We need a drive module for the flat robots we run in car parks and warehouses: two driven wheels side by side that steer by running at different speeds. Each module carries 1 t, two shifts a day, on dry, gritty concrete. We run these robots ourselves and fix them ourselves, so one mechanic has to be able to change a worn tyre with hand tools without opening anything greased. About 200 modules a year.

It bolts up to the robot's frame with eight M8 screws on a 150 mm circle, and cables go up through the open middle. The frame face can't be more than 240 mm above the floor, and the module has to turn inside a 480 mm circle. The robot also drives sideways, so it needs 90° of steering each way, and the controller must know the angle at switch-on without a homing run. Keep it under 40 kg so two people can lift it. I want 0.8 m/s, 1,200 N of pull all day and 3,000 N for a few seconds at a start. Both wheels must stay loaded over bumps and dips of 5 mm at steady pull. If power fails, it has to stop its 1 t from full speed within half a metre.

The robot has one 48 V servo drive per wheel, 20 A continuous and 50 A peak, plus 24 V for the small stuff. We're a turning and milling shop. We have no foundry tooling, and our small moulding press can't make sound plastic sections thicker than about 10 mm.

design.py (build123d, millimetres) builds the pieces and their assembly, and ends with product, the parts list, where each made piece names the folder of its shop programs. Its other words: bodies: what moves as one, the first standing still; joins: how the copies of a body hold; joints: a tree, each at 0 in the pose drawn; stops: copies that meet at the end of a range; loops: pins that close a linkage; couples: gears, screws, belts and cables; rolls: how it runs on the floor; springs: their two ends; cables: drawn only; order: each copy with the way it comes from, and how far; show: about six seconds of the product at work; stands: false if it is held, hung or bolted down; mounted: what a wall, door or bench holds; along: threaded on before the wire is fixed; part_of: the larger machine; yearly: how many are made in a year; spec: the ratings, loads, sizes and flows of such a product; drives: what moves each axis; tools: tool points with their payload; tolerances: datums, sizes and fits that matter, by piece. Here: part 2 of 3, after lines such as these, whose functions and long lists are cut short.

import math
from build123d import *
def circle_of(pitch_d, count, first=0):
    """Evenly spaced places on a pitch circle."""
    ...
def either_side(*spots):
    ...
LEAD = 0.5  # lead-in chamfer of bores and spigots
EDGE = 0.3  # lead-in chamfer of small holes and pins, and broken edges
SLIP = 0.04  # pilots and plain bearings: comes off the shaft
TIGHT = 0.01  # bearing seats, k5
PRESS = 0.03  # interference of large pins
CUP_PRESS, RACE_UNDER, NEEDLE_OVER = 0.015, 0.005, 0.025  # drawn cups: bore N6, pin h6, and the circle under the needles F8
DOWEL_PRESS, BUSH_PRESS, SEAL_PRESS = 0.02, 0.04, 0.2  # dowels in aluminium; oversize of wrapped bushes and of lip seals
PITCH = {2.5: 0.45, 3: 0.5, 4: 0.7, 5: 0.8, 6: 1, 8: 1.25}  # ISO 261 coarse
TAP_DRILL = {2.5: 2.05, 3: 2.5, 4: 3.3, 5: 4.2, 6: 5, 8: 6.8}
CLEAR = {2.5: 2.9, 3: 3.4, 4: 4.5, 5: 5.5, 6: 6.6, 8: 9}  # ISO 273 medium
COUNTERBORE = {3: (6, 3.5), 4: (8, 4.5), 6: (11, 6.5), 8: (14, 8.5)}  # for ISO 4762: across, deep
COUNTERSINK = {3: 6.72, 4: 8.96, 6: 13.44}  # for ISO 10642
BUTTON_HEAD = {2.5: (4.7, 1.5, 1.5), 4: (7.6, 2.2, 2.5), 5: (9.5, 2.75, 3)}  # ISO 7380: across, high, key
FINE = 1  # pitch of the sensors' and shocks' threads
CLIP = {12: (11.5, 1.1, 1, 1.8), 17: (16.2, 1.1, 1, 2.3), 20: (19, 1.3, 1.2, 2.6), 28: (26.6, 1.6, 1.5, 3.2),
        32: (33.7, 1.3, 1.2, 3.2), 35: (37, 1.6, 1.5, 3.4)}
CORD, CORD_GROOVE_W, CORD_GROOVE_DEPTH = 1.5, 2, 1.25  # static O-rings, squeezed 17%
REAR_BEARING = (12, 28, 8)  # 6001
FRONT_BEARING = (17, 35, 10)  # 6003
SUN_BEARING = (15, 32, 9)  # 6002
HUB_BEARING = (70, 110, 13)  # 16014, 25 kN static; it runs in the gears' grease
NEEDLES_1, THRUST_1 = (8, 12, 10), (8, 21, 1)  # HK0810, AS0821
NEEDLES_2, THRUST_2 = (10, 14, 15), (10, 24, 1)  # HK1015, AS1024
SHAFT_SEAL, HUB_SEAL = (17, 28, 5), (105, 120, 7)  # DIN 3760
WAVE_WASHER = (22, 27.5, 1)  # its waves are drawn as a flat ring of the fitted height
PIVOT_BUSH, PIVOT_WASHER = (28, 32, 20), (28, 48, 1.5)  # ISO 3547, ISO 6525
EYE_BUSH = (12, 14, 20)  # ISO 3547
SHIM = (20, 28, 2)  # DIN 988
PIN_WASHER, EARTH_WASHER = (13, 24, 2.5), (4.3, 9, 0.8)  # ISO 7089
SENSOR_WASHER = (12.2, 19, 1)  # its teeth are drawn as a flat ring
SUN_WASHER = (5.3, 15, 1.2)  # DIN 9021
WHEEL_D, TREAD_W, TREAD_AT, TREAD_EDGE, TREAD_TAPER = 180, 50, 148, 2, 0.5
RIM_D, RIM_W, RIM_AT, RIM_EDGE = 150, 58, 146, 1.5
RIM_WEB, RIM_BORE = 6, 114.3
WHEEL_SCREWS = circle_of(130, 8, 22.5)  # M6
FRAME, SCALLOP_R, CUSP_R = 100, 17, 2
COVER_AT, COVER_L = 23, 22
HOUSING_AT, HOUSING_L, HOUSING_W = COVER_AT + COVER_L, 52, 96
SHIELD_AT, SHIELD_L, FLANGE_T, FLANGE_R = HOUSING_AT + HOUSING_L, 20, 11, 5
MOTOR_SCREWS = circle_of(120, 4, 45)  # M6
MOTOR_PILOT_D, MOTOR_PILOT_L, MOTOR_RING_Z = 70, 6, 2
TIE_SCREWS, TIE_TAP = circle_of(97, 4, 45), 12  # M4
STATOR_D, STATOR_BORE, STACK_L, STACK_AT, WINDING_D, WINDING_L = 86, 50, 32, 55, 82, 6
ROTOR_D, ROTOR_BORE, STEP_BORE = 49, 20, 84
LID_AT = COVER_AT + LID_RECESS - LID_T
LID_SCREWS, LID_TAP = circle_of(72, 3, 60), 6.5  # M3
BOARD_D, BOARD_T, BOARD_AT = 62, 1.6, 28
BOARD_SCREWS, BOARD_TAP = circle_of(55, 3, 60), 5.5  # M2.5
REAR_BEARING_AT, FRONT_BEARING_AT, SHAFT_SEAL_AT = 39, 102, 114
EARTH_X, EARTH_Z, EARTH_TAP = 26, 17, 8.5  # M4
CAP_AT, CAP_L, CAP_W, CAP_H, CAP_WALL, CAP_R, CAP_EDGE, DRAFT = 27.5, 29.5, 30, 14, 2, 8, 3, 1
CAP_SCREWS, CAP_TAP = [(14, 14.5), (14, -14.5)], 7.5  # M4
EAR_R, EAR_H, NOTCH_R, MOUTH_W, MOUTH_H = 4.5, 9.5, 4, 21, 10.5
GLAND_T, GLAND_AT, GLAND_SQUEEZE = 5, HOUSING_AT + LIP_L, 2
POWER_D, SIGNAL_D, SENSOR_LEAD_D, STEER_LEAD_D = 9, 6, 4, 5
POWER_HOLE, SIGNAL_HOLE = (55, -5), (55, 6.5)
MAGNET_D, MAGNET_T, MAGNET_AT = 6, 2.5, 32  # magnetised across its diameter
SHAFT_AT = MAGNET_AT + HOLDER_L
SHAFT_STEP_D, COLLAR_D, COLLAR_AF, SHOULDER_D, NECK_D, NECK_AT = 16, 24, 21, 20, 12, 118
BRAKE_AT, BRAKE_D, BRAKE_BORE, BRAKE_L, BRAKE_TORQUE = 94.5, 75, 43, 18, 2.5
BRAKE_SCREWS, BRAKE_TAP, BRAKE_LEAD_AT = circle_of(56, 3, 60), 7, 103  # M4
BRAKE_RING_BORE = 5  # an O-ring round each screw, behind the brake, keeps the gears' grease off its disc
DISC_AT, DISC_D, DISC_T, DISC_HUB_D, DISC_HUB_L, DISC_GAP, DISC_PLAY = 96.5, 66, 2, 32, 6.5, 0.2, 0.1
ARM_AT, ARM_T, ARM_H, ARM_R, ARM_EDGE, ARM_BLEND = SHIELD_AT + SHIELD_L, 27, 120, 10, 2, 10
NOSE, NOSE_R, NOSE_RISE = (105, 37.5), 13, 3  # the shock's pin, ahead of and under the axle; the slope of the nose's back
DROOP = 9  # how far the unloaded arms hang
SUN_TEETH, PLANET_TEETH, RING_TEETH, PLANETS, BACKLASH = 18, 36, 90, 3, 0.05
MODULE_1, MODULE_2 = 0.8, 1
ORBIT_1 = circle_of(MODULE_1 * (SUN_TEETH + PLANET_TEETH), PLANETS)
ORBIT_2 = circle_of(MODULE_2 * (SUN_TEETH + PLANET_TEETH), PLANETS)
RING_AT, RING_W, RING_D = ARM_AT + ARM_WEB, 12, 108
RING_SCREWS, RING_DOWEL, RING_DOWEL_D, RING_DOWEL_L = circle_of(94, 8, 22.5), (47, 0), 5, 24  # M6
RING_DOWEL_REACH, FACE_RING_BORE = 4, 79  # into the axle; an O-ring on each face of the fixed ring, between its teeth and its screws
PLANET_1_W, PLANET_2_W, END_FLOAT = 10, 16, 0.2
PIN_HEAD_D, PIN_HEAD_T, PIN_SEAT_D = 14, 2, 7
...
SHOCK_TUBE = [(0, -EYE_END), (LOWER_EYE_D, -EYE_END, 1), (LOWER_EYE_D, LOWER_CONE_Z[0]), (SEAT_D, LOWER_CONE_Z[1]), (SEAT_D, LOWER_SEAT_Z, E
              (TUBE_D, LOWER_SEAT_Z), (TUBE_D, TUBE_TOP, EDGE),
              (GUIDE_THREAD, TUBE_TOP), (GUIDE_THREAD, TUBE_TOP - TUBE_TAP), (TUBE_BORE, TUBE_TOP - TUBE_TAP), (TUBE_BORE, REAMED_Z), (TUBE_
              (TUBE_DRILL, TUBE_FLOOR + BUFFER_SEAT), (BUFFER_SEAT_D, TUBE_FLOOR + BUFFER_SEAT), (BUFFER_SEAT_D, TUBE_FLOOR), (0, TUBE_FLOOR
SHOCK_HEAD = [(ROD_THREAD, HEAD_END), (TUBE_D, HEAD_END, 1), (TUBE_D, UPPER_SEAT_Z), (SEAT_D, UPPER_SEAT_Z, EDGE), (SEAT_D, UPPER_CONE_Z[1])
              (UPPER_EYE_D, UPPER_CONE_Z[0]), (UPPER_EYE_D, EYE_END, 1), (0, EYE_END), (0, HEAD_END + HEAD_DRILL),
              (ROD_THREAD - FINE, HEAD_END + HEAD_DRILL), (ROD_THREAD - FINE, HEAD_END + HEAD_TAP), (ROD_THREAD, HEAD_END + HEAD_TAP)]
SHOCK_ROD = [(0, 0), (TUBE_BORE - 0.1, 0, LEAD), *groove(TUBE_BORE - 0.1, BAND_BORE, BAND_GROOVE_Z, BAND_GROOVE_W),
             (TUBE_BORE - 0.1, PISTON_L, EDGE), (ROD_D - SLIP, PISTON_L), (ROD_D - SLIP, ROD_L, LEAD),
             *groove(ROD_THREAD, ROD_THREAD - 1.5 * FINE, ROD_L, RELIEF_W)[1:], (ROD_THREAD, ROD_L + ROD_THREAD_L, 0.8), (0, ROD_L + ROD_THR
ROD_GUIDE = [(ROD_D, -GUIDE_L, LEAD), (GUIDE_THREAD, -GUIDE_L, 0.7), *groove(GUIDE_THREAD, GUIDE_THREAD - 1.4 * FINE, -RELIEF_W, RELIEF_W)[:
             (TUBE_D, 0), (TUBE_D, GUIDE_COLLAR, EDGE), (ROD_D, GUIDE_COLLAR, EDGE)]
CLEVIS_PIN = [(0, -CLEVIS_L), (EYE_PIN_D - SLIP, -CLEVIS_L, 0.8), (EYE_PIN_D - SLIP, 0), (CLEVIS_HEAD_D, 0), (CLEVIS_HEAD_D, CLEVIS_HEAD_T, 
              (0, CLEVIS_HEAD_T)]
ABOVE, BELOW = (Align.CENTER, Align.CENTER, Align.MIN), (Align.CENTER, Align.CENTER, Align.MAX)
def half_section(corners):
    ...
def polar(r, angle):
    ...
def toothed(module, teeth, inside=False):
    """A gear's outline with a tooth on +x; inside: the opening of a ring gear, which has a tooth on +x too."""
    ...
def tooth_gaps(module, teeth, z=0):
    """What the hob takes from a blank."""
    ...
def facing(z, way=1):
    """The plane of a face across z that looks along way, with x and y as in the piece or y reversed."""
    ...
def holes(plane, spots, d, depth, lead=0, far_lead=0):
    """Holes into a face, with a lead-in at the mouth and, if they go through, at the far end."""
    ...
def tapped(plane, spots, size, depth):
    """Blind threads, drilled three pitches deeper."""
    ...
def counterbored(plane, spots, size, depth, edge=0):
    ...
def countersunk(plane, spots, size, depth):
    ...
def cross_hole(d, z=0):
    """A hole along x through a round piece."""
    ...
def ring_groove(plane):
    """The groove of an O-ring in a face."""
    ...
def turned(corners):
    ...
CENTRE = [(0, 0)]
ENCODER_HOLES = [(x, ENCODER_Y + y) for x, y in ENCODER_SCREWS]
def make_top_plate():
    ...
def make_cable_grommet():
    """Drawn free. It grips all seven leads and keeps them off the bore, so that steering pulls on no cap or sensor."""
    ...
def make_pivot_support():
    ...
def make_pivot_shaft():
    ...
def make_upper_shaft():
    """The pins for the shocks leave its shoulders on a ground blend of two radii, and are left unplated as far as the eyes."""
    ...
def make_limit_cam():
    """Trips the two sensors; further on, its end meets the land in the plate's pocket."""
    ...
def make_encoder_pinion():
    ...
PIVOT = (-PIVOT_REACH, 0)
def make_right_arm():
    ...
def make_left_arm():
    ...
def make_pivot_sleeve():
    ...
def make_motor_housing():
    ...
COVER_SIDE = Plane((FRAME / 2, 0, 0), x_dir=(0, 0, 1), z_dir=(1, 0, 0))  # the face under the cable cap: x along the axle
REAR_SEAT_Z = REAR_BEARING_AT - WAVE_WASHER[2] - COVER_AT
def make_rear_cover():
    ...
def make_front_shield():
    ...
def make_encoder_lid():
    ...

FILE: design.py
def make_encoder_board():
    with BuildPart() as board:
        Cylinder(BOARD_D / 2, BOARD_T, align=ABOVE)
        holes(facing(BOARD_T), BOARD_SCREWS, 2.7, BOARD_T)
    return board.part


def make_motor_shaft():
    """The first sun is cut on its end, and two flats on its collar drive the brake's disc."""
    with BuildPart() as shaft:
        revolve(half_section(MOTOR_SHAFT), Axis.Z)
        extrude(tooth_gaps(MODULE_1, SUN_TEETH, SHAFT_TEETH_Z), amount=SHAFT_L - SHAFT_TEETH_Z, mode=Mode.SUBTRACT)
        with Locations(*[(way * COLLAR_AF, 0, COLLAR_Z) for way in (1, -1)]):
            Box(COLLAR_AF, COLLAR_D, COLLAR_END_Z - COLLAR_Z, align=ABOVE, mode=Mode.SUBTRACT)
    return shaft.part


def make_magnet_holder():
    return turned(MAGNET_HOLDER)


def cap_plan(inset):
    with BuildSketch() as plan:
        with Locations((inset, 0)):
            Rectangle(CAP_L - 2 * inset, CAP_W - 2 * inset, align=(Align.MIN, Align.CENTER))
        fillet(plan.vertices().group_by(Axis.X)[0], CAP_R - inset)
    return plan.sketch


def cap_skin():
    """The cable cap before it is hollowed."""
    lean = math.tan(math.radians(DRAFT))
    with BuildPart() as skin:
        extrude(cap_plan(0), amount=CAP_H, taper=DRAFT)
        fillet(skin.edges().group_by(Axis.Z)[-1].sort_by(Axis.X)[:-1], CAP_EDGE)
        with Locations(*CAP_SCREWS):
            Cone(EAR_R, EAR_R - EAR_H * lean, EAR_H, align=ABOVE)
            with Locations((0, 0, EAR_H)):
                Cone(NOTCH_R, NOTCH_R + CAP_H * lean, CAP_H, align=ABOVE, mode=Mode.SUBTRACT)
    return skin.part


def cap_room():
    lean = math.tan(math.radians(DRAFT))
    with BuildPart() as room:
        extrude(cap_plan(CAP_WALL), amount=CAP_H - CAP_WALL, taper=DRAFT)
        fillet(room.edges().group_by(Axis.Z)[-1].sort_by(Axis.X)[:-1], CAP_EDGE - CAP_WALL)
        with Locations(*CAP_SCREWS):
            Cone(NOTCH_R + CAP_WALL - CAP_H * lean, NOTCH_R + CAP_WALL, CAP_H, align=ABOVE, mode=Mode.SUBTRACT)
    return room.part


def cap_mouth():
    with BuildSketch(Plane.YZ.offset(CAP_L)) as mouth:
        Trapezoid(MOUTH_W, MOUTH_H, 90 - 3 * DRAFT, align=(Align.CENTER, Align.MIN))
        fillet(mouth.vertices().group_by(Axis.Y)[-1], CAP_WALL)
    return mouth.sketch


def make_cable_cap():
    skin, room = cap_skin(), cap_room()
    with BuildPart() as cap:
        add(skin)
        add(room, mode=Mode.SUBTRACT)
        extrude(cap_mouth(), amount=-2 * CAP_WALL, mode=Mode.SUBTRACT)
        with Locations(*CAP_SCREWS):
            Cone(CLEAR[4] / 2 + EAR_H * math.tan(math.radians(DRAFT)), CLEAR[4] / 2, EAR_H, align=ABOVE, mode=Mode.SUBTRACT)
    return cap.part


def gland_outline():
    height = FRAME / 2 + CAP_H - CAP_WALL - HOUSING_W / 2 + GLAND_SQUEEZE
    with BuildSketch() as outline:
        with Locations((HOUSING_W / 2 - GLAND_SQUEEZE / 2, 0)):
            RectangleRounded(height, CAP_W - 2 * CAP_WALL, CAP_EDGE - CAP_WALL, align=(Align.MIN, Align.CENTER))
    return outline.sketch


def make_cable_gland():
    """Drawn free. The cap squeezes it 12% onto the housing, and so round both cables."""
    with BuildPart() as gland:
        extrude(gland_outline(), amount=GLAND_T)
        holes(facing(GLAND_T), [POWER_HOLE], POWER_D, GLAND_T)
        holes(facing(GLAND_T), [SIGNAL_HOLE], SIGNAL_D, GLAND_T)
    return gland.part


# ---- Reducer and wheel
DOWEL_SLIP_D = RING_DOWEL_D + 2 * TIGHT


def make_fixed_ring():
    with BuildPart() as ring:
        revolve(half_section(FIXED_RING), Axis.Z)
        extrude(toothed(MODULE_1, RING_TEETH, inside=True), amount=RING_W, dir=(0, 0, 1), mode=Mode.SUBTRACT)
        holes(facing(RING_W), RING_SCREWS, CLEAR[6], RING_W)
        holes(facing(RING_W), [RING_DOWEL], DOWEL_SLIP_D, RING_W, EDGE)
    return ring.part


def planet(blank, module):
    with BuildPart() as gear:
        revolve(half_section(blank), Axis.Z)
        extrude(tooth_gaps(module, PLANET_TEETH), amount=blank[-1][1], mode=Mode.SUBTRACT)
    return gear.part


def make_first_planet():
    return planet(PLANET_1, MODULE_1)


def make_second_planet():
    return planet(PLANET_2, MODULE_2)


def make_first_planet_pin():
    return turned(PLANET_PIN)


def make_carrier():
    with BuildPart() as carrier:
        revolve(half_section(CARRIER), Axis.Z)
        with BuildSketch():
            RegularPolygon(HEX_AF / 2, 6, major_radius=False)
        extrude(amount=CARRIER_L, mode=Mode.SUBTRACT)
        holes(facing(0, -1), ORBIT_1, PIN_SEAT_D, CARRIER_T, 0.2)
    return carrier.part


def sun_hexagon():
    with BuildSketch() as hexagon:
        RegularPolygon((HEX_AF + HEX_PRESS) / 2, 6, major_radius=False)
    return hexagon.sketch


def make_second_sun():
    with BuildPart() as sun:
        revolve(half_section(SUN), Axis.Z)
        extrude(tooth_gaps(MODULE_2, SUN_TEETH, SUN_TEETH_Z), amount=SUN_L - SUN_TEETH_Z, mode=Mode.SUBTRACT)
        with BuildSketch():
            Circle(SUN_BEARING[0])
            add(sun_hexagon(), mode=Mode.SUBTRACT)
        extrude(amount=SUN_HEX_L, mode=Mode.SUBTRACT)
        tapped(facing(0, -1), CENTRE, 5, SUN_TAP)
    return sun.part


PLANET_PIN_DEPTH, CAP_PIN_DEPTH = GEAR_2_AT - PLANET_PIN_AT + LEAD, PLANET_PIN_AT + PLANET_PIN_L - AXLE_CAP_AT + LEAD


def make_axle():
    """The inner half of the fixed axle; its three posts stand between the second planets."""
    with BuildPart() as axle:
        revolve(half_section(AXLE), Axis.Z)
        holes(facing(AXLE_L), ORBIT_2, 2 * POST_GAP_R, AXLE_L - POST_FOOT_Z)
        holes(facing(POST_FOOT_Z), ORBIT_2, NEEDLES_2[0] - PRESS, PLANET_PIN_DEPTH, EDGE)
        tapped(facing(AXLE_L), POST_SCREWS, 8, POST_TAP)
        holes(facing(0, -1), RING_SCREWS, 6, AXLE_TAP)
        holes(facing(0, -1), RING_SCREWS, TAP_DRILL[6], AXLE_DRILL)
        holes(facing(0, -1), [RING_DOWEL], DOWEL_SLIP_D, RING_DOWEL_REACH + LEAD, EDGE)
        ring_groove(facing(0, -1))
    return axle.part


def make_axle_cap():
    with BuildPart() as cap:
        revolve(half_section(AXLE_CAP), Axis.Z)
        holes(facing(0, -1), ORBIT_2, NEEDLES_2[0] + TIGHT, CAP_PIN_DEPTH, EDGE)
        counterbored(facing(AXLE_CAP_T), POST_SCREWS, 8, AXLE_CAP_T)
    return cap.part


def make_hub():
    """The second stage's ring gear, which carries the wheel."""
    with BuildPart() as hub:
        revolve(half_section(HUB), Axis.Z)
        extrude(toothed(MODULE_2, RING_TEETH, inside=True), amount=HUB_L, dir=(0, 0, 1), mode=Mode.SUBTRACT)
        tapped(facing(HUB_L - RIM_WEB), WHEEL_SCREWS, 6, HUB_TAP)
    return hub.part


def make_hub_cap():
    """Grease goes in at its thread. A long screw there bears on the axle cap and jacks it off."""
    with BuildPart() as cap:
        revolve(half_section(HUB_CAP), Axis.Z)
        holes(facing(HUB_CAP_L), CENTRE, GREASE_PLUG, HUB_CAP_WEB)
    return cap.part


def make_rim():
    with BuildPart() as rim:
        revolve(half_section(RIM), Axis.Z)
        countersunk(facing(RIM_W), WHEEL_SCREWS, 6, RIM_WEB)
    return rim.part


def make_tread():
    """Polyurethane of 95 Shore A on the knurled and primed rim; 500 kg flattens it 0.8 mm, a tenth of its thickness."""
    return turned(TREAD)


# ---- Shock
def make_shock_tube():
    with BuildPart() as shock:
        revolve(half_section(SHOCK_TUBE), Axis.Z)
        cross_hole(EYE_BUSH[1])
    return shock.part


def make_shock_head():
    with BuildPart() as head:
        revolve(half_section(SHOCK_HEAD), Axis.Z)
        cross_hole(EYE_BUSH[1])
    return head.part


TOMMY_Z = ROD_L - TOMMY_D


def make_shock_rod():
    with BuildPart() as rod:
        revolve(half_section(SHOCK_ROD), Axis.Z)
        cross_hole(TOMMY_D, TOMMY_Z)  # holds the rod while the head is screwed on
    return rod.part


def make_rod_guide():
    with BuildPart() as guide:
        revolve(half_section(ROD_GUIDE), Axis.Z)
        with Locations(*either_side((GUIDE_AF / 2 + GUIDE_COLLAR / 2, 0))):
            Box(GUIDE_COLLAR, TUBE_D, GUIDE_COLLAR, align=ABOVE, mode=Mode.SUBTRACT)
    return guide.part


def make_shock_pin():
    with BuildPart() as pin:
        revolve(half_section(CLEVIS_PIN), Axis.Z)
        cross_hole(SPLIT_PIN_D, -SPLIT_PIN_Z)
    return pin.part

# ---- Bought pieces
def make_spring():
    """A die spring of flat wire with closed, ground ends."""
    mean_r, closed = (SPRING_D + SPRING_BORE) / 4, SPRING_WIRE_T + 0.1
    pitch, start = (SPRING_L - 2 * closed) / SPRING_TURNS, Location()
    coils = [(1, closed), *[(1, pitch)] * int(SPRING_TURNS), (SPRING_TURNS % 1, pitch), (1, closed)]
    with BuildSketch(Plane.XZ) as wire:
        with Locations((mean_r, 0)):
            RectangleRounded((SPRING_D - SPRING_BORE) / 2, SPRING_WIRE_T, 1.2)
    with BuildPart() as spring:
        for turns, rise in coils:
            sweep(start * wire.sketch, path=start * Edge.make_helix(rise, turns * rise, mean_r), is_frenet=True, clean=False)
            start = start * Pos(0, 0, turns * rise) * Rot(0, 0, 360 * turns)
        split(bisect_by=Plane.XY)
        split(bisect_by=Plane.XY.offset(SPRING_L), keep=Keep.BOTTOM)
    return spring.part


def make_buffer():
    return turned([(0, 0), (BUFFER_D, 0, LEAD), (BUFFER_D, BUFFER_L, 2), (0, BUFFER_L)])


def make_friction_band():
    """Drawn free."""
    with BuildPart() as band:
        revolve(half_section(tube(BAND_BORE, BAND_BORE + 2 * BAND_T, BAND_W, EDGE)), Axis.Z)
        Box(BAND_BORE, BAND_SLIT, BAND_W, align=(Align.MIN, Align.CENTER, Align.MIN), mode=Mode.SUBTRACT)
    return band.part


def make_split_pin():
    """ISO 1234, along y, its legs spread under the pin."""
    leg, reach, eye_r = 1.2, EYE_PIN_D / 2 + 0.3, 2.9
    with BuildPart() as pin:
        with BuildSketch():
            with Locations((0, reach + eye_r)):
                Circle(eye_r)
                Circle(eye_r - leg, mode=Mode.SUBTRACT)
            Rectangle(2 * leg, 2 * (reach + leg / 2))
            with Locations((0, -reach)):
                Rectangle(2 * eye_r + 2, leg, align=(Align.CENTER, Align.MAX))
            Rectangle(0.1, 2 * (reach + eye_r), mode=Mode.SUBTRACT)
        extrude(amount=0.95, both=True)
    return pin.part


def make_stator():
    return turned([(STATOR_BORE + 2, -WINDING_L), (WINDING_D, -WINDING_L, 1), (WINDING_D, 0), (STATOR_D, 0), (STATOR_D, STACK_L, EDGE), (WINDING_D, STACK_L),
                   (WINDING_D, STACK_L + WINDING_L, 1), (STATOR_BORE + 2, STACK_L + WINDING_L), (STATOR_BORE, STACK_L), (STATOR_BORE, 0)])


def make_rotor():
    return turned(tube(ROTOR_BORE, ROTOR_D, STACK_L, LEAD))


def make_brake():
    """Magnet body, springs, armature and end plate."""
    slot = groove(BRAKE_BORE, DISC_D + 1, DISC_AT + DISC_T + DISC_GAP - BRAKE_AT, -DISC_T - 2 * DISC_GAP)
    with BuildPart() as brake:
        revolve(half_section([*tube(BRAKE_BORE, BRAKE_D, BRAKE_L, LEAD), *slot]), Axis.Z)
        holes(facing(BRAKE_L), BRAKE_SCREWS, 4, BRAKE_TAP)
    return brake.part


def make_brake_disc():
    with BuildPart() as disc:
        revolve(half_section([(0, -DISC_HUB_L), (DISC_HUB_D, -DISC_HUB_L, LEAD), (DISC_HUB_D, 0), (DISC_D, 0), (DISC_D, DISC_T), (0, DISC_T)]), Axis.Z)
        with BuildSketch():
            Circle((COLLAR_D + DISC_PLAY) / 2)
            Rectangle(COLLAR_AF + DISC_PLAY, DISC_D, mode=Mode.INTERSECT)
        extrude(amount=DISC_HUB_L, both=True, mode=Mode.SUBTRACT)
    return disc.part


def make_magnet():
    return turned([(0, 0), (MAGNET_D, 0, 0.2), (MAGNET_D, MAGNET_T, 0.2), (0, MAGNET_T)])


def bearing_rings(bore, outside, width):
    """Inner and outer ring; balls, cage and seals count to the outer one."""
    split, edge = bore + 0.32 * (outside - bore), EDGE if bore < 20 else 0.6
    shoulder = outside - 0.3 * (outside - bore)
    return (turned([(bore, 0, edge), (split, 0), (split, width), (bore, width, edge)]),
            turned([(split + 0.1, EDGE), (shoulder, EDGE), (shoulder, 0), (outside, 0, edge), (outside, width, edge), (shoulder, width),
                    (shoulder, width - EDGE), (split + 0.1, width - EDGE)]))


def lip_seal(bore, outside, width):
    """Its open side and lip face +z."""
    outside += SEAL_PRESS
    return turned([(bore + 1.5, 0), (outside, 0, LEAD), (outside, width, LEAD), (outside - 3, width), (outside - 3, 1.5), (bore + 4, 1.5),
                   (bore + 4, width - 1), (bore + 1, width - 1), (bore - 0.3, width - 2.5), (bore + 1.5, 2)])


def o_ring(bore):
    with BuildPart() as ring:
        Torus((bore + CORD) / 2, CORD / 2)
    return ring.part


def bush(bore, outside, width):
    return turned(tube(bore, outside + BUSH_PRESS, width, EDGE))


def needles(bore, outside, width):
    return turned(tube(bore + NEEDLE_OVER, outside, width, EDGE))


def circlip(size):
    """In its groove, with the lugs toward +y."""
    floor_d, _, thickness, width = CLIP[size]
    way = 1 if floor_d < size else -1
    lug_r = floor_d / 2 + way * 0.85 * width
    with BuildPart() as clip:
        with BuildSketch():
            Circle(floor_d / 2 + max(way * width, 0))
            Circle(floor_d / 2 + min(way * width, 0), mode=Mode.SUBTRACT)
            lugs = either_side((width, math.sqrt(lug_r**2 - width**2)))
            with Locations(*lugs):
                Circle(0.7 * width)
                Circle(0.3 * width, mode=Mode.SUBTRACT)
            Rectangle(0.8 * width, floor_d, align=(Align.CENTER, Align.MIN), mode=Mode.SUBTRACT)
        extrude(amount=thickness)
    return clip.part


def dowel(d, length):
    return turned([(0, 0), (d, 0, d / 10), (d, length, d / 10), (0, length)])


def screw(size, length, head, key, top, socket):
    """A screw with a hexagon socket; head is the half section above the shank."""
    with BuildPart() as piece:
        revolve(half_section([(0, -length), (size, -length, min(0.12 * size, 0.6)), *head, (0, top)]), Axis.Z)
        with BuildSketch(Plane.XY.offset(top)):
            RegularPolygon(key / 2, 6, major_radius=False)
        extrude(amount=-socket, mode=Mode.SUBTRACT)
    return piece.part


def cap_screw(size, length):
    across, key = {2.5: (4.5, 2), 3: (5.5, 2.5), 4: (7, 3), 6: (10, 5), 8: (13, 6)}[size]
    return screw(size, length, [(size, 0), (across, 0), (across, size, size / 10)], key, size, 0.55 * size)


def flat_screw(size, length):
    key, depth = {3: 2, 4: 2.5, 6: 4}[size], (COUNTERSINK[size] - size) / 2
    return screw(size, length, [(size, -depth), (COUNTERSINK[size], 0)], key, 0, 0.4 * size)


def button_screw(size, length):
    across, high, key = BUTTON_HEAD[size]
    return screw(size, length, [(size, 0), (across, 0), (across, 0.15 * high), (0.8 * across, 0.65 * high), (0.45 * across, high)], key, high, 0.6 * high)


def set_screw(size, length):
    return screw(size, length, [(size, 0)], size / 2, 0, 0.5 * size)


def make_slewing_inner_ring():
    with BuildPart() as ring:
        revolve(half_section(tube(SLEW_BORE, SLEW_SPLIT_D, SLEW_INNER_H, LEAD)), Axis.Z)
        holes(facing(0, -1), SLEW_SCREWS, 6, SLEW_TAP)
    return ring.part


def make_slewing_outer_ring():
    with BuildPart() as ring:
        extrude(toothed(SLEW_MODULE, SLEW_TEETH), amount=SLEW_TEETH_H, dir=(0, 0, 1))
        revolve(half_section([(0, SLEW_TEETH_H), (SLEW_TOP_D, SLEW_TEETH_H), (SLEW_TOP_D, SLEW_OUTER_H, LEAD), (0, SLEW_OUTER_H)]), Axis.Z)
        holes(facing(SLEW_OUTER_H), CENTRE, SLEW_SPLIT_D + 0.1, SLEW_OUTER_H)
        holes(facing(SLEW_OUTER_H), VEHICLE_HOLES, 8, VEHICLE_TAP)
        holes(facing(0, -1), CAM_SCREWS, CAM_SCREW, CAM_TAP)
        holes(facing(0, -1), CAM_DOWELS, CAM_DOWEL_D - DOWEL_PRESS, CAM_DOWEL_L - CAM_T + EDGE)
    return ring.part


def make_steering_encoder():
    with BuildPart() as encoder:
        revolve(half_section([(0, -ENCODER_L), (ENCODER_D, -ENCODER_L, 1), *groove(ENCODER_D, ENCODER_D - 1, -8, 1), (ENCODER_D, 0, LEAD),
                              (ENCODER_PILOT_D - SLIP, 0), (ENCODER_PILOT_D - SLIP, ENCODER_PILOT_L, LEAD), (ENCODER_SHAFT_D + 0.05, ENCODER_PILOT_L),
                              (ENCODER_SHAFT_D + 0.05, -ENCODER_L / 4), (0, -ENCODER_L / 4)]), Axis.Z)
        outlet = polar(1, math.radians(ENCODER_OUTLET_TURN))
        with BuildSketch(Plane(outlet * (ENCODER_D / 2 - 2) + Vector(0, 0, ENCODER_OUTLET_Z), z_dir=outlet)):
            RegularPolygon(5, 6)
        extrude(amount=8)
        holes(facing(0), ENCODER_SCREWS, 3, ENCODER_TAP)
    return encoder.part


def make_steering_encoder_shaft():
    top = ENCODER_PILOT_L + ENCODER_SHAFT_L
    with BuildPart() as shaft:
        revolve(half_section([(0, -ENCODER_L / 4), (ENCODER_SHAFT_D - 0.02, -ENCODER_L / 4), (ENCODER_SHAFT_D - 0.02, top, EDGE), (0, top)]), Axis.Z)
        with Locations((ENCODER_SHAFT_D - ENCODER_FLAT, 0, top)):
            Box(ENCODER_SHAFT_D, ENCODER_SHAFT_D, 15, align=BELOW, mode=Mode.SUBTRACT)
    return shaft.part


def make_sensor():
    """Its sensing face is at z = 0; four windows in its plain end show the lamp."""
    with BuildPart() as sensor:
        revolve(half_section([(0, -SENSOR_L - 2), (SENSOR_LEAD_D + 2, -SENSOR_L - 2), (SENSOR_LEAD_D + 3, -SENSOR_L), (SENSOR_END_D, -SENSOR_L, 1),
                              *groove(SENSOR_END_D, SENSOR_END_D - 0.8, 6 - SENSOR_L, 2), (SENSOR_END_D, SENSOR_END_L - SENSOR_L),
                              (SENSOR_D, SENSOR_END_L - SENSOR_L), (SENSOR_D, 0, LEAD), (0, 0)]), Axis.Z)
        for x, y in circle_of(SENSOR_END_D, 4, 45):
            holes(Plane((x, y, SENSOR_LAMP_Z - SENSOR_L), z_dir=(x, y, 0)), CENTRE, SENSOR_LAMP_D, LEAD)
    return sensor.part


def make_sensor_nut():
    with BuildPart() as nut:
        with BuildSketch():
            RegularPolygon(SENSOR_NUT_AF / 2, 6, major_radius=False)
            Circle(SENSOR_D / 2, mode=Mode.SUBTRACT)
        extrude(amount=SENSOR_NUT_T)
    return nut.part


# ---- Places. Copies are numbered right side first.
OVER = Rot(180, 0, 0)
DRIVES = [Pos(0, AXLE_Y, AXLE_Z) * Rot(DROOP, 0, 0) * Plane((0, 0, 0), x_dir=(0, -1, 0), z_dir=(way, 0, 0)).location for way in (1, -1)]
SHOCKS = [Pos(way * SHOCK_X, NOSE_Y, NOSE_Z) * Rot(SHOCK_LEAN, 0, 0) for way in (1, -1)]
PIVOTS = [drive * Pos(*PIVOT) for drive in DRIVES]
NOSES = [drive * Pos(NOSE[0], way * NOSE[1]) for drive, way in zip(DRIVES, (1, -1))]
UPPERS = [Plane((0, UPPER_Y, UPPER_Z), x_dir=(0, way, 0), z_dir=(way, 0, 0)).location for way in (1, -1)]
SUPPORTS = [Plane((way * SUPPORT_X - SUPPORT_T / 2, PIVOT_Y, PIVOT_Z), x_dir=(0, 1, 0), z_dir=(1, 0, 0)).location for way in (1, -1)]
PINION_PLACE = Pos(0, ENCODER_Y, 0) * Rot(0, 0, 90)
HALF_TOOTH = Rot(0, 0, 180 / PLANET_TEETH)
PLANET_1_AT, PLANET_2_AT = CARRIER_AT - THRUST_1[2] - PLANET_1_W - END_FLOAT / 2, GEAR_2_AT + THRUST_2[2] + END_FLOAT / 2


def on(frames, z, piece, spots=CENTRE, turn=Location()):
    """Copies of a piece at height z in each frame, one at each spot."""
    return [frame * Pos(x, y, z) * turn * piece for frame in frames for x, y in spots]


WORLD = [Location()]

if __name__ == "__main__":
    rear_inner, rear_outer = bearing_rings(*REAR_BEARING)
    front_inner, front_outer = bearing_rings(*FRONT_BEARING)
    sun_inner, sun_outer = bearing_rings(*SUN_BEARING)
    hub_inner, hub_outer = bearing_rings(*HUB_BEARING)
    thrust_1, thrust_2 = (turned(tube(bore + 0.1, outside, width, 0.2)) for bore, outside, width in (THRUST_1, THRUST_2))
    pivot_washer = turned(tube(PIVOT_D + 0.2, *PIVOT_WASHER[1:]))
    pivot_bush, eye_bush = bush(*PIVOT_BUSH), bush(*EYE_BUSH)
    cap_frames = [drive * Pos(0, 0, CAP_AT) * COVER_SIDE.location for drive in DRIVES]
    across = Rot(0, 90, 0) * Pos(0, 0, -EYE_BUSH[2] / 2)
    assembly = Compound(children=[
        Pos(0, 0, SLEW_Z + SLEW_STEP) * make_slewing_outer_ring(),  # Slewing outer ring-1
        Pos(0, 0, CAM_Z) * make_limit_cam(),  # Limit cam-1
        *on(WORLD, CAM_Z, flat_screw(CAM_SCREW, 16), CAM_SCREWS, OVER),  # Cam screw
        *on(WORLD, CAM_Z + EDGE, dowel(CAM_DOWEL_D, CAM_DOWEL_L), CAM_DOWELS),  # Cam dowel
        Pos(0, 0, SLEW_Z) * make_slewing_inner_ring(),  # Slewing inner ring-1
        Pos(0, 0, PLATE_Z) * make_top_plate(),  # Top plate-1
        *on(WORLD, PLATE_Z + COUNTERBORE[6][1], cap_screw(6, 20), SLEW_SCREWS, OVER),  # Slewing screw
        Pos(0, 0, GROMMET_Z) * make_cable_grommet(),  # Cable grommet-1
        *on(WORLD, CAM_Z - SENSOR_GAP, make_sensor(), SENSORS),  # Limit sensor
        *on(WORLD, PLATE_Z - SENSOR_WASHER[2], turned(tube(*SENSOR_WASHER)), SENSORS),  # Sensor washer
        *on(WORLD, PLATE_Z - SENSOR_WASHER[2] - SENSOR_NUT_T, make_sensor_nut(), SENSORS),  # Sensor nut
        Pos(0, ENCODER_Y, PLATE_Z) * make_steering_encoder(),  # Steering encoder-1
        PINION_PLACE * Pos(0, 0, PLATE_Z) * make_steering_encoder_shaft(),  # Steering encoder shaft-1
        *on(WORLD, SLEW_Z - COUNTERBORE[3][1], cap_screw(3, 16), ENCODER_HOLES),  # Encoder screw
        PINION_PLACE * Pos(0, 0, PINION_Z) * make_encoder_pinion(),  # Encoder pinion-1
        PINION_PLACE * Pos(ENCODER_SHAFT_D / 2 - ENCODER_FLAT + 5, 0, PINION_Z + PINION_HUB_L / 2) * Rot(0, 90, 0) * set_screw(3, 5),  # Pinion set screw-1
        *on(SUPPORTS, 0, make_pivot_support()),  # Pivot support
        *on(WORLD, PLATE_Z - DOWEL_L / 2, dowel(DOWEL_D, DOWEL_L), TAIL_DOWELS),  # Support dowel
        *on(WORLD, PLATE_Z + PLATE_T - COUNTERBORE[8][1], cap_screw(8, 40), TAIL_SCREWS),  # Support screw
        *on(SUPPORTS, SUPPORT_T / 2, set_screw(6, 10), [(-PIVOT_FLAT_R - 10, 0)], Rot(0, -90, 0)),  # Pivot set screw
        PIVOTS[0] * Rot(0, 0, -DROOP) * make_pivot_shaft(),  # Pivot shaft-1
        *on(PIVOTS, SUPPORT_IN + SUPPORT_T, pivot_washer),  # Inner pivot washer
        *on(PIVOTS, SLEEVE_AT + SLEEVE_L, pivot_washer),  # Outer pivot washer
        *on(PIVOTS, PIVOT_CLIP_AT + 0.05, circlip(28), turn=Rot(0, 0, 90)),  # Pivot circlip
        UPPERS[0] * make_upper_shaft(),  # Upper shaft-1
        *on(UPPERS, LUG_OUT, turned(tube(*SHIM))),  # Upper shaft shim
        *on(UPPERS, UPPER_CLIP_AT + 0.05, circlip(20)),  # Upper shaft circlip
        *on(UPPERS, EYE_CLIP_AT + 0.05, circlip(12)),  # Eye circlip
        DRIVES[0] * Pos(0, 0, ARM_AT) * make_right_arm(),  # Right arm-1
        DRIVES[1] * Pos(0, 0, ARM_AT) * make_left_arm(),  # Left arm-1
        *on(PIVOTS, SLEEVE_AT, make_pivot_sleeve()),  # Pivot sleeve
        *on(PIVOTS, ARM_AT - SLEEVE_FLANGE_T, cap_screw(8, 25), SLEEVE_SCREWS, OVER),  # Sleeve screw
        *on(PIVOTS, SLEEVE_AT + LEAD, pivot_bush),  # Inner pivot bush
        *on(PIVOTS, SLEEVE_AT + SLEEVE_L - LEAD - PIVOT_BUSH[2], pivot_bush),  # Outer pivot bush
        *on(DRIVES, HOUSING_AT, make_motor_housing()),  # Motor housing
        *on(DRIVES, SHIELD_AT, make_front_shield()),  # Front shield
        *on(DRIVES, COVER_AT, make_rear_cover()),  # Rear cover
        *on(DRIVES, COVER_AT + COUNTERBORE[4][1], cap_screw(4, 80), TIE_SCREWS, OVER),  # Tie screw
        *on(DRIVES, STACK_AT, make_stator()),  # Stator
        *on(DRIVES, STACK_AT, make_rotor()),  # Rotor
        *on(DRIVES, SHAFT_AT, make_motor_shaft()),  # Motor shaft
        *on(DRIVES, BRAKE_AT, make_brake()),  # Brake
        *on(DRIVES, DISC_AT, make_brake_disc()),  # Brake disc
        *on(DRIVES, ARM_AT + MOTOR_PILOT_L, flat_screw(4, 16), BRAKE_SCREWS),  # Brake screw
        *on(DRIVES, BRAKE_AT + BRAKE_L + CORD_GROOVE_DEPTH - CORD / 2, o_ring(BRAKE_RING_BORE), BRAKE_SCREWS),  # Brake O-ring
        *on(DRIVES, REAR_BEARING_AT, rear_inner),  # Rear bearing inner ring
        *on(DRIVES, REAR_BEARING_AT, rear_outer),  # Rear bearing outer ring
        *on(DRIVES, COVER_AT + REAR_SEAT_Z, turned(tube(*WAVE_WASHER))),  # Wave washer
        *on(DRIVES, FRONT_BEARING_AT, front_inner),  # Front bearing inner ring
        *on(DRIVES, FRONT_BEARING_AT, front_outer),  # Front bearing outer ring
        *on(DRIVES, FRONT_BEARING_AT - CLIP[35][2] - 0.05, circlip(35)),  # Shield circlip
        *on(DRIVES, FRONT_BEARING_AT + FRONT_BEARING[2] + 0.05, circlip(17)),  # Shaft circlip
        *on(DRIVES, SHAFT_SEAL_AT, lip_seal(*SHAFT_SEAL)),  # Shaft seal
        *on(DRIVES, ARM_AT + MOTOR_RING_Z + CORD_GROOVE_W / 2, o_ring(MOTOR_PILOT_D - 2 * CORD_GROOVE_DEPTH)),  # Motor O-ring
        *on(DRIVES, MAGNET_AT, make_magnet_holder()),  # Magnet holder
        *on(DRIVES, MAGNET_AT, make_magnet()),  # Encoder magnet
        *on(DRIVES, BOARD_AT, make_encoder_board()),  # Encoder board
        *on(DRIVES, BOARD_AT, button_screw(2.5, 6), BOARD_SCREWS, OVER),  # Board screw
        *on(DRIVES, LID_AT, make_encoder_lid()),  # Encoder lid
        *on(DRIVES, LID_AT, flat_screw(3, 8), LID_SCREWS, OVER),  # Lid screw
        *on(DRIVES, GLAND_AT, make_cable_gland()),  # Cable gland
        *on(cap_frames, 0, make_cable_cap()),  # Cable cap
        *on(cap_frames, EAR_H, cap_screw(4, 16), CAP_SCREWS),  # Cap screw
        *on(DRIVES, COVER_AT + EARTH_Z, turned(tube(*EARTH_WASHER)), [(EARTH_X, FRAME / 2)], Rot(-90, 0, 0)),  # Earth washer
        *on(DRIVES, COVER_AT + EARTH_Z, button_screw(4, 8), [(EARTH_X, FRAME / 2 + EARTH_WASHER[2])], Rot(-90, 0, 0)),  # Earth screw
        *on(DRIVES, ARM_AT - FLANGE_T, cap_screw(6, 25), MOTOR_SCREWS, OVER),  # Motor screw
        *on(DRIVES, RING_AT, make_fixed_ring()),  # Fixed ring
        *on(DRIVES, RING_AT - CORD_GROOVE_DEPTH + CORD / 2, o_ring(FACE_RING_BORE)),  # Arm O-ring
        *on(DRIVES, AXLE_AT + RING_DOWEL_REACH - RING_DOWEL_L, dowel(RING_DOWEL_D, RING_DOWEL_L), [RING_DOWEL]),  # Ring dowel
        *on(DRIVES, ARM_AT + COUNTERBORE[6][1], cap_screw(6, 25), RING_SCREWS, OVER),  # Reducer screw
        *on(DRIVES, PLANET_1_AT, make_first_planet(), ORBIT_1, HALF_TOOTH),  # First planet
        *on(DRIVES, PLANET_1_AT, needles(*NEEDLES_1), ORBIT_1),  # First needle bearing
        *on(DRIVES, CARRIER_AT, make_first_planet_pin(), ORBIT_1),  # First planet pin
        *on(DRIVES, CARRIER_AT - JOURNAL_L, thrust_1, ORBIT_1),  # First head washer
        *on(DRIVES, CARRIER_AT - THRUST_1[2], thrust_1, ORBIT_1),  # First carrier washer
        *on(DRIVES, CARRIER_AT, make_carrier()),  # Carrier
        *on(DRIVES, SUN_AT, make_second_sun()),  # Second sun
        *on(DRIVES, CARRIER_AT + CARRIER_RECESS - SUN_WASHER[2], turned(tube(*SUN_WASHER))),  # Sun washer
        *on(DRIVES, CARRIER_AT + CARRIER_RECESS - SUN_WASHER[2], button_screw(5, 12), turn=OVER),  # Sun screw
        *on(DRIVES, SUN_BEARING_AT, sun_inner),  # Sun bearing inner ring
        *on(DRIVES, SUN_BEARING_AT, sun_outer),  # Sun bearing outer ring
        *on(DRIVES, SUN_BEARING_AT - CLIP[32][2] - 0.05, circlip(32)),  # Axle circlip
        *on(DRIVES, AXLE_AT, make_axle()),  # Axle
        *on(DRIVES, AXLE_AT + CORD_GROOVE_DEPTH - CORD / 2, o_ring(FACE_RING_BORE)),  # Axle O-ring
        *on(DRIVES, PLANET_PIN_AT, dowel(NEEDLES_2[0] - RACE_UNDER, PLANET_PIN_L), ORBIT_2),  # Second planet pin
        *on(DRIVES, PLANET_2_AT, make_second_planet(), ORBIT_2, HALF_TOOTH),  # Second planet
        *on(DRIVES, PLANET_2_AT + 0.4, needles(*NEEDLES_2), ORBIT_2),  # Second needle bearing
        *on(DRIVES, GEAR_2_AT, thrust_2, ORBIT_2),  # Second axle washer
        *on(DRIVES, AXLE_CAP_AT - THRUST_2[2], thrust_2, ORBIT_2),  # Second cap washer
        *on(DRIVES, AXLE_CAP_AT, make_axle_cap()),  # Axle cap
        *on(DRIVES, AXLE_CAP_AT + AXLE_CAP_T - COUNTERBORE[8][1], cap_screw(8, 20), POST_SCREWS),  # Axle screw
        *on(DRIVES, INNER_BEARING_AT, hub_inner),  # Inboard bearing inner ring
        *on(DRIVES, INNER_BEARING_AT, hub_outer),  # Inboard bearing outer ring
        *on(DRIVES, OUTER_BEARING_AT, hub_inner),  # Outboard bearing inner ring
        *on(DRIVES, OUTER_BEARING_AT, hub_outer),  # Outboard bearing outer ring
        *on(DRIVES, HUB_AT + LEAD, lip_seal(*HUB_SEAL)),  # Hub seal
        *on(DRIVES, HUB_AT, make_hub()),  # Hub
        *on(DRIVES, HUB_CAP_AT, make_hub_cap()),  # Hub cap
        *on(DRIVES, HUB_CAP_AT + HUB_CAP_L, button_screw(GREASE_PLUG, HUB_CAP_WEB)),  # Grease plug
        *on(DRIVES, RIM_AT, make_rim()),  # Rim
        *on(DRIVES, TREAD_AT, make_tread()),  # Tread
        *on(DRIVES, RIM_AT + RIM_W, flat_screw(6, 16), WHEEL_SCREWS),  # Wheel screw
        *on(SHOCKS, 0, make_shock_tube()),  # Shock tube
        *on(SHOCKS, 0, eye_bush, turn=across),  # Lower eye bush
        *on(SHOCKS, TUBE_FLOOR, make_buffer()),  # Buffer
        *on(SHOCKS, ROD_Z, make_shock_rod()),  # Shock rod
        *on(SHOCKS, ROD_Z + (PISTON_L - BAND_W) / 2, make_friction_band()),  # Friction band
        *on(SHOCKS, TUBE_TOP, make_rod_guide()),  # Rod guide
        *on(SHOCKS, LOWER_SEAT_Z, make_spring(), turn=Rot(0, 0, -90)),  # Spring
        *on(SHOCKS, SHOCK_L, make_shock_head()),  # Shock head
        *on(SHOCKS, SHOCK_L, eye_bush, turn=across),  # Upper eye bush
        *on(NOSES, ARM_AT + ARM_T, make_shock_pin()),  # Shock pin
        *on(NOSES, ARM_AT + ARM_T - SPLIT_PIN_Z + SPLIT_PIN_D / 2, turned(tube(*PIN_WASHER))),  # Shock pin washer
        *on(NOSES, ARM_AT + ARM_T - SPLIT_PIN_Z, make_split_pin(), turn=Rot(0, 0, -90)),  # Split pin
    ])


# ---- The product
SIDES = (("right", 1, 1), ("left", 2, -1))  # name, number of its copies, way along x
UP, DOWN, FRONT, BACK = [0, 0, 1], [0, 0, -1], [0, -1, 0], [0, 1, 0]
MOTOR_TORQUE, MOTOR_PEAK, MOTOR_RPM, EFFICIENCY = 2.39, 6, 3000, 0.9  # 750 W at 48 V
FIRST_RATIO, SECOND_RATIO = 1 + RING_TEETH / SUN_TEETH, RING_TEETH / SUN_TEETH
RATIO = FIRST_RATIO * SECOND_RATIO
PAYLOAD_KG, TRACK = 1000, 2 * TREAD_AT + TREAD_W
SILVER, ORANGE, GREEN, NAVY, BLACK = "#c9cccd anodised aluminium", "#f28a12 paint", "#6fa39f paint", "#1b2355 paint", "blackened steel"
SLEWING_RING = "slewing ring bearing 80x172x24, four-point ball, sealed, 170 outside teeth of module 1"
STEERING_ENCODER = "multi-turn absolute encoder 38 mm, 24 V 1 W, RS-485"
MOTOR = "frameless servo motor 86x32, 48 V 750 W, 2.39 N m, 3000 rpm, with PTC thermistor"
BRAKE = f"spring-applied motor brake {BRAKE_D}x{BRAKE_BORE}x{BRAKE_L}, {BRAKE_TORQUE} N m, releases on 24 V 10 W"
ALLOY, CASE_STEEL = "aluminium 6061-T6", "case-hardening steel 16MnCr5"
TOUGH_STEEL = "alloy steel 42CrMo4"  # bought quenched and tempered


def made(name, material, finish, **more):
    return {name: {"folder": name.lower().replace(" ", "_"), "material": material, "finish": finish, **more}}


def bought(what, *names, **more):
    return {name: {"bought": what, **more} for name in names}


def thread(d, spots, start, end, male=False, pitch=None):
    return [{"male": male, "d": d, "pitch": pitch or PITCH[d], "from": [x, y, start], "to": [x, y, end]} for x, y in spots]


def rings(name):
    return f"{name} inner ring", f"{name} outer ring"


def copies(name, side, count=1):
    """The copies of a piece on one side."""
    return [f"{name}-{(side - 1) * count + k + 1}" for k in range(count)]


def each(side, *names):
    return [f"{name}-{side}" for name in names]


def every(name, count):
    return copies(name, 1, count)


def point(frame, *xyz):
    return list((frame * Pos(*xyz)).position)


def direction(frame, *xyz):
    return list((frame * Pos(*xyz)).position - frame.position)


def put(names, way=None, travel=0, **more):
    return {"put": [names] if isinstance(names, str) else names, **({"from": way, "travel": travel} if way else {}), **more}


PIECES = {
    **made("Top plate", ALLOY, SILVER, threads=thread(SENSOR_D, SENSORS, 0, FLOOR_T, pitch=FINE)),
    **made("Pivot support", ALLOY, SILVER), **made("Right arm", ALLOY, SILVER), **made("Left arm", ALLOY, SILVER),
    **made("Pivot shaft", TOUGH_STEEL, "chrome"), **made("Upper shaft", TOUGH_STEEL, "chrome"), **made("Pivot sleeve", "steel C45", BLACK),

    **made("Limit cam", "steel C45", "zinc steel"), **made("Encoder pinion", "brass C360", "brass"),
    **made("Motor housing", "aluminium 6063-T6", GREEN), **made("Front shield", ALLOY, ORANGE), **made("Rear cover", ALLOY, ORANGE),
    **made("Encoder lid", "aluminium 5052-H32", GREEN), **made("Encoder board", "FR4", "green plastic"), **made("Magnet holder", "brass C360", "brass"),
    **made("Cable cap", "PA6-GF30", "black plastic"), **made("Cable gland", "rubber NBR", "black rubber"),
    **made("Cable grommet", "rubber NBR", "black rubber"),
    **made("Motor shaft", CASE_STEEL, "steel"), **made("Second sun", CASE_STEEL, "steel"), **made("First planet", CASE_STEEL, "steel"),
    **made("Second planet", CASE_STEEL, "steel"), **made("First planet pin", CASE_STEEL, "steel"), **made("Carrier", TOUGH_STEEL, "steel"),
    **made("Fixed ring", TOUGH_STEEL, "steel"), **made("Hub", TOUGH_STEEL, "steel"), **made("Axle", "steel C45", "steel"),
    **made("Axle cap", "steel C45", "steel"),
    **made("Hub cap", ALLOY, SILVER), **made("Rim", ALLOY, SILVER), **made("Tread", "TPU", "#2a285c rubber"),
    **made("Shock tube", "steel C45", BLACK, threads=thread(GUIDE_THREAD, CENTRE, TUBE_TOP, TUBE_TOP - TUBE_TAP, pitch=FINE)),
    **made("Rod guide", "phosphor bronze", "#202022 blackened bronze", threads=thread(GUIDE_THREAD, CENTRE, -GUIDE_L, -RELIEF_W, True, FINE)),
    **made("Shock rod", "steel C45", BLACK, threads=thread(ROD_THREAD, CENTRE, ROD_L + ROD_THREAD_L, ROD_L + RELIEF_W, True, FINE)),
    **made("Shock head", "steel C45", BLACK, threads=thread(ROD_THREAD, CENTRE, HEAD_END, HEAD_END + HEAD_TAP, pitch=FINE)),
    **made("Shock pin", TOUGH_STEEL, "zinc steel"),
    **bought(SLEWING_RING, "Slewing outer ring", material="steel", finish=BLACK, grams=1240,
             threads=thread(8, VEHICLE_HOLES, SLEW_OUTER_H, SLEW_OUTER_H - VEHICLE_TAP) + thread(CAM_SCREW, CAM_SCREWS, 0, CAM_TAP)),
    **bought(SLEWING_RING, "Slewing inner ring", material="steel", finish=BLACK, grams=1070,
             threads=thread(6, SLEW_SCREWS, 0, SLEW_TAP)),
    **bought(STEERING_ENCODER, "Steering encoder", material="aluminium", finish="#8c9090 paint", grams=110,
             threads=thread(3, ENCODER_SCREWS, 0, -ENCODER_TAP)),
    **bought(STEERING_ENCODER, "Steering encoder shaft", material="stainless steel", finish="steel", grams=8),
    **bought("inductive proximity sensor M12x1 x 82, flush, range 2 mm, PNP normally closed, 24 V 0.3 W", "Limit sensor", material="brass", finish="nickel",
             grams=35, threads=thread(SENSOR_D, CENTRE, 0, SENSOR_END_L - SENSOR_L, True, FINE)),
    **bought("sensor lock nut M12x1, 17 across flats", "Sensor nut", material="brass", finish="nickel", grams=5,
             threads=thread(SENSOR_D, CENTRE, 0, SENSOR_NUT_T, pitch=FINE)),
    **bought("toothed lock washer for an M12 sensor", "Sensor washer", material="steel", finish="nickel", grams=1),
    **bought(MOTOR, "Stator", material="steel", finish="#d9d2c0 plastic", grams=1080),
    **bought(MOTOR, "Rotor", material="steel", finish="steel", grams=380),
    **bought(BRAKE, "Brake", material="steel", finish="zinc steel", grams=330, threads=thread(4, BRAKE_SCREWS, BRAKE_L, BRAKE_L - BRAKE_TAP)),
    **bought(BRAKE, "Brake disc", material="steel", finish="steel", grams=45),
    **bought("MAGNET 6x2.5", "Encoder magnet"),
    **bought("BEARING 6001", *rings("Rear bearing")), **bought("BEARING 6003", *rings("Front bearing")), **bought("BEARING 6002", *rings("Sun bearing")),
    **bought("ball bearing 16014 70x110x13", "Inboard bearing inner ring", "Outboard bearing inner ring", material="steel", finish="steel", grams=160),
    **bought("ball bearing 16014 70x110x13", "Inboard bearing outer ring", "Outboard bearing outer ring", material="steel", finish="steel", grams=280),
    **bought("needle bearing HK0810 8x12x10", "First needle bearing", material="steel", finish="steel", grams=3),
    **bought("needle bearing HK1015 10x14x15", "Second needle bearing", material="steel", finish="steel", grams=6),
    **bought("thrust washer AS0821 8x21x1", "First head washer", "First carrier washer", material="steel", finish="steel", grams=2),
    **bought("thrust washer AS1024 10x24x1", "Second axle washer", "Second cap washer", material="steel", finish="steel", grams=3),
    **bought("PTFE-lined bush ISO 3547 28x32x20", "Inner pivot bush", "Outer pivot bush", material="bronze", finish="bronze", grams=29),
    **bought("PTFE-lined bush ISO 3547 12x14x20", "Lower eye bush", "Upper eye bush", material="bronze", finish="dark grey plastic", grams=6),
    **bought("PTFE-lined thrust washer ISO 6525 28x48x1.5", "Inner pivot washer", "Outer pivot washer", material="bronze", finish="bronze", grams=13),
    **bought("radial shaft seal 17x28x5 NBR", "Shaft seal", material="rubber NBR", finish="black rubber", grams=5),
    **bought("radial shaft seal 105x120x7 NBR", "Hub seal", material="rubber NBR", finish="black rubber", grams=30),
    **bought("ORING 67.5x1.5", "Motor O-ring"), **bought("ORING 79x1.5", "Arm O-ring", "Axle O-ring"), **bought("ORING 5x1.5", "Brake O-ring"),
    **bought("wave spring washer for bearing 6001, free height 2.7", "Wave washer", material="spring steel", finish="steel", grams=1, flexible=True),
    **{name: {"bought": f"circlip DIN {norm} {size}", "material": "spring steel", "finish": BLACK, "flexible": True} for name, norm, size in (
        ("Eye circlip", 471, 12), ("Shaft circlip", 471, 17), ("Upper shaft circlip", 471, 20), ("Pivot circlip", 471, 28), ("Axle circlip", 472, 32),
        ("Shield circlip", 472, 35))},
    **bought(f"die spring {SPRING_D}x{SPRING_BORE}, flat wire, free length {SPRING_FREE}, {SPRING_RATE} N/mm", "Spring",
             material="spring steel", finish=NAVY, grams=490),
    **bought(f"polyurethane buffer {BUFFER_D}x{BUFFER_L}, 92 Shore A", "Buffer", material="rubber", finish="#c8a43c rubber", grams=2),
    **bought("slit polyurethane friction band 13x17.5x4, 90 Shore A", "Friction band", material="rubber", finish="#c8a43c rubber", grams=0.5),
    **bought("split pin ISO 1234 3.2x20", "Split pin", material="steel", finish="zinc steel", grams=1, set=True),
    **bought("support washer DIN 988 20x28x2", "Upper shaft shim", material="steel", finish="steel", grams=5),
    **bought("washer DIN 9021 5.3x15x1.2", "Sun washer", material="steel", finish="zinc steel", grams=1),
    **bought("ISO7089 M12", "Shock pin washer"), **bought("ISO2338 6x20", "Support dowel"), **bought("ISO2338 5x24", "Ring dowel"),
    **bought("ISO7089 M4", "Earth washer", finish="stainless steel"), **bought("ISO2338 8x14", "Cam dowel"),
    **bought("hardened and ground bearing pin 10x35, h6, 60 HRC", "Second planet pin", material="hardened steel", finish="steel", grams=21),
    **bought("ISO10642 M4x16", "Brake screw"), **bought("ISO10642 M3x8", "Lid screw"), **bought("ISO10642 M6x16", "Wheel screw", "Cam screw"),
    **bought("ISO4762 M6x20", "Slewing screw"), **bought("ISO4762 M3x16", "Encoder screw"), **bought("ISO4762 M8x40", "Support screw"),
    **bought("ISO4762 M4x80", "Tie screw"), **bought("ISO4762 M4x16", "Cap screw", finish="stainless steel"), **bought("ISO4762 M8x20", "Axle screw"),
    **bought("ISO4762 M6x25", "Motor screw", "Reducer screw", finish=BLACK), **bought("ISO4762 M8x25", "Sleeve screw"),
    **bought("ISO7380 M2.5x6", "Board screw"), **bought("ISO7380 M4x8", "Earth screw", finish="stainless steel"), **bought("ISO7380 M5x12", "Sun screw"),
    **bought("ISO4026 M3x5", "Pinion set screw"), **bought("ISO4026 M6x10", "Pivot set screw"), **bought("ISO7380 M5x5", "Grease plug"),
}

BODIES = {
    "vehicle ring": ["Slewing outer ring-1", "Limit cam-1", *every("Cam screw", 3), *every("Cam dowel", 2)],
    "frame": [*each(1, "Slewing inner ring", "Top plate", "Cable grommet", "Steering encoder", "Pivot shaft", "Upper shaft"), *every("Slewing screw", 8),
              *every("Encoder screw", 3), *every("Support dowel", 4), *every("Support screw", 4),
              *[copy for name in ("Limit sensor", "Sensor washer", "Sensor nut", "Pivot support", "Pivot set screw", "Inner pivot washer", "Outer pivot washer",
                                  "Pivot circlip", "Upper shaft shim", "Upper shaft circlip", "Eye circlip") for copy in every(name, 2)]],
    "pinion": each(1, "Encoder pinion", "Pinion set screw", "Steering encoder shaft"),
}
# All screws and both threads of each shock are set with thread locker. Each reducer takes 40 g of grease, half in each stage.
# Each carrier is pressed home by its face between the planets, with the gear end of its sun on an anvil.
# With the lid still off, each encoder is programmed at the pads on its back: PWM on, and the zero at the rotor's pole.
JOINS = [[pin, "Top plate-1", "press"] for pin in every("Support dowel", 4)] + [[pin, "Slewing outer ring-1", "press"] for pin in every("Cam dowel", 2)]
JOINTS = [{"name": "swivel", "type": "hinge", "on": "vehicle ring", "moves": "frame", "at": [0, 0, SLEW_Z + SLEW_INNER_H / 2], "axis": UP,
           "range": [-SWIVEL_STOP, SWIVEL_STOP]},
          {"name": "steering encoder", "type": "hinge", "on": "frame", "moves": "pinion", "at": [0, ENCODER_Y, PLATE_Z], "axis": UP}]
STOPS = [{"joint": "swivel", "at": way * SWIVEL_STOP, "between": ["Top plate-1", "Limit cam-1"]} for way in (1, -1)]
COUPLES = [{"follows": "steering encoder", "drive": "swivel", "ratio": SLEW_TEETH / PINION_TEETH, "between": ["Encoder pinion-1", "Slewing outer ring-1"]}]
LOOPS, SPRINGS, DRIVEN, BENCH, FITTING = [], [], [], [], []
X_AXIS = [1, 0, 0]
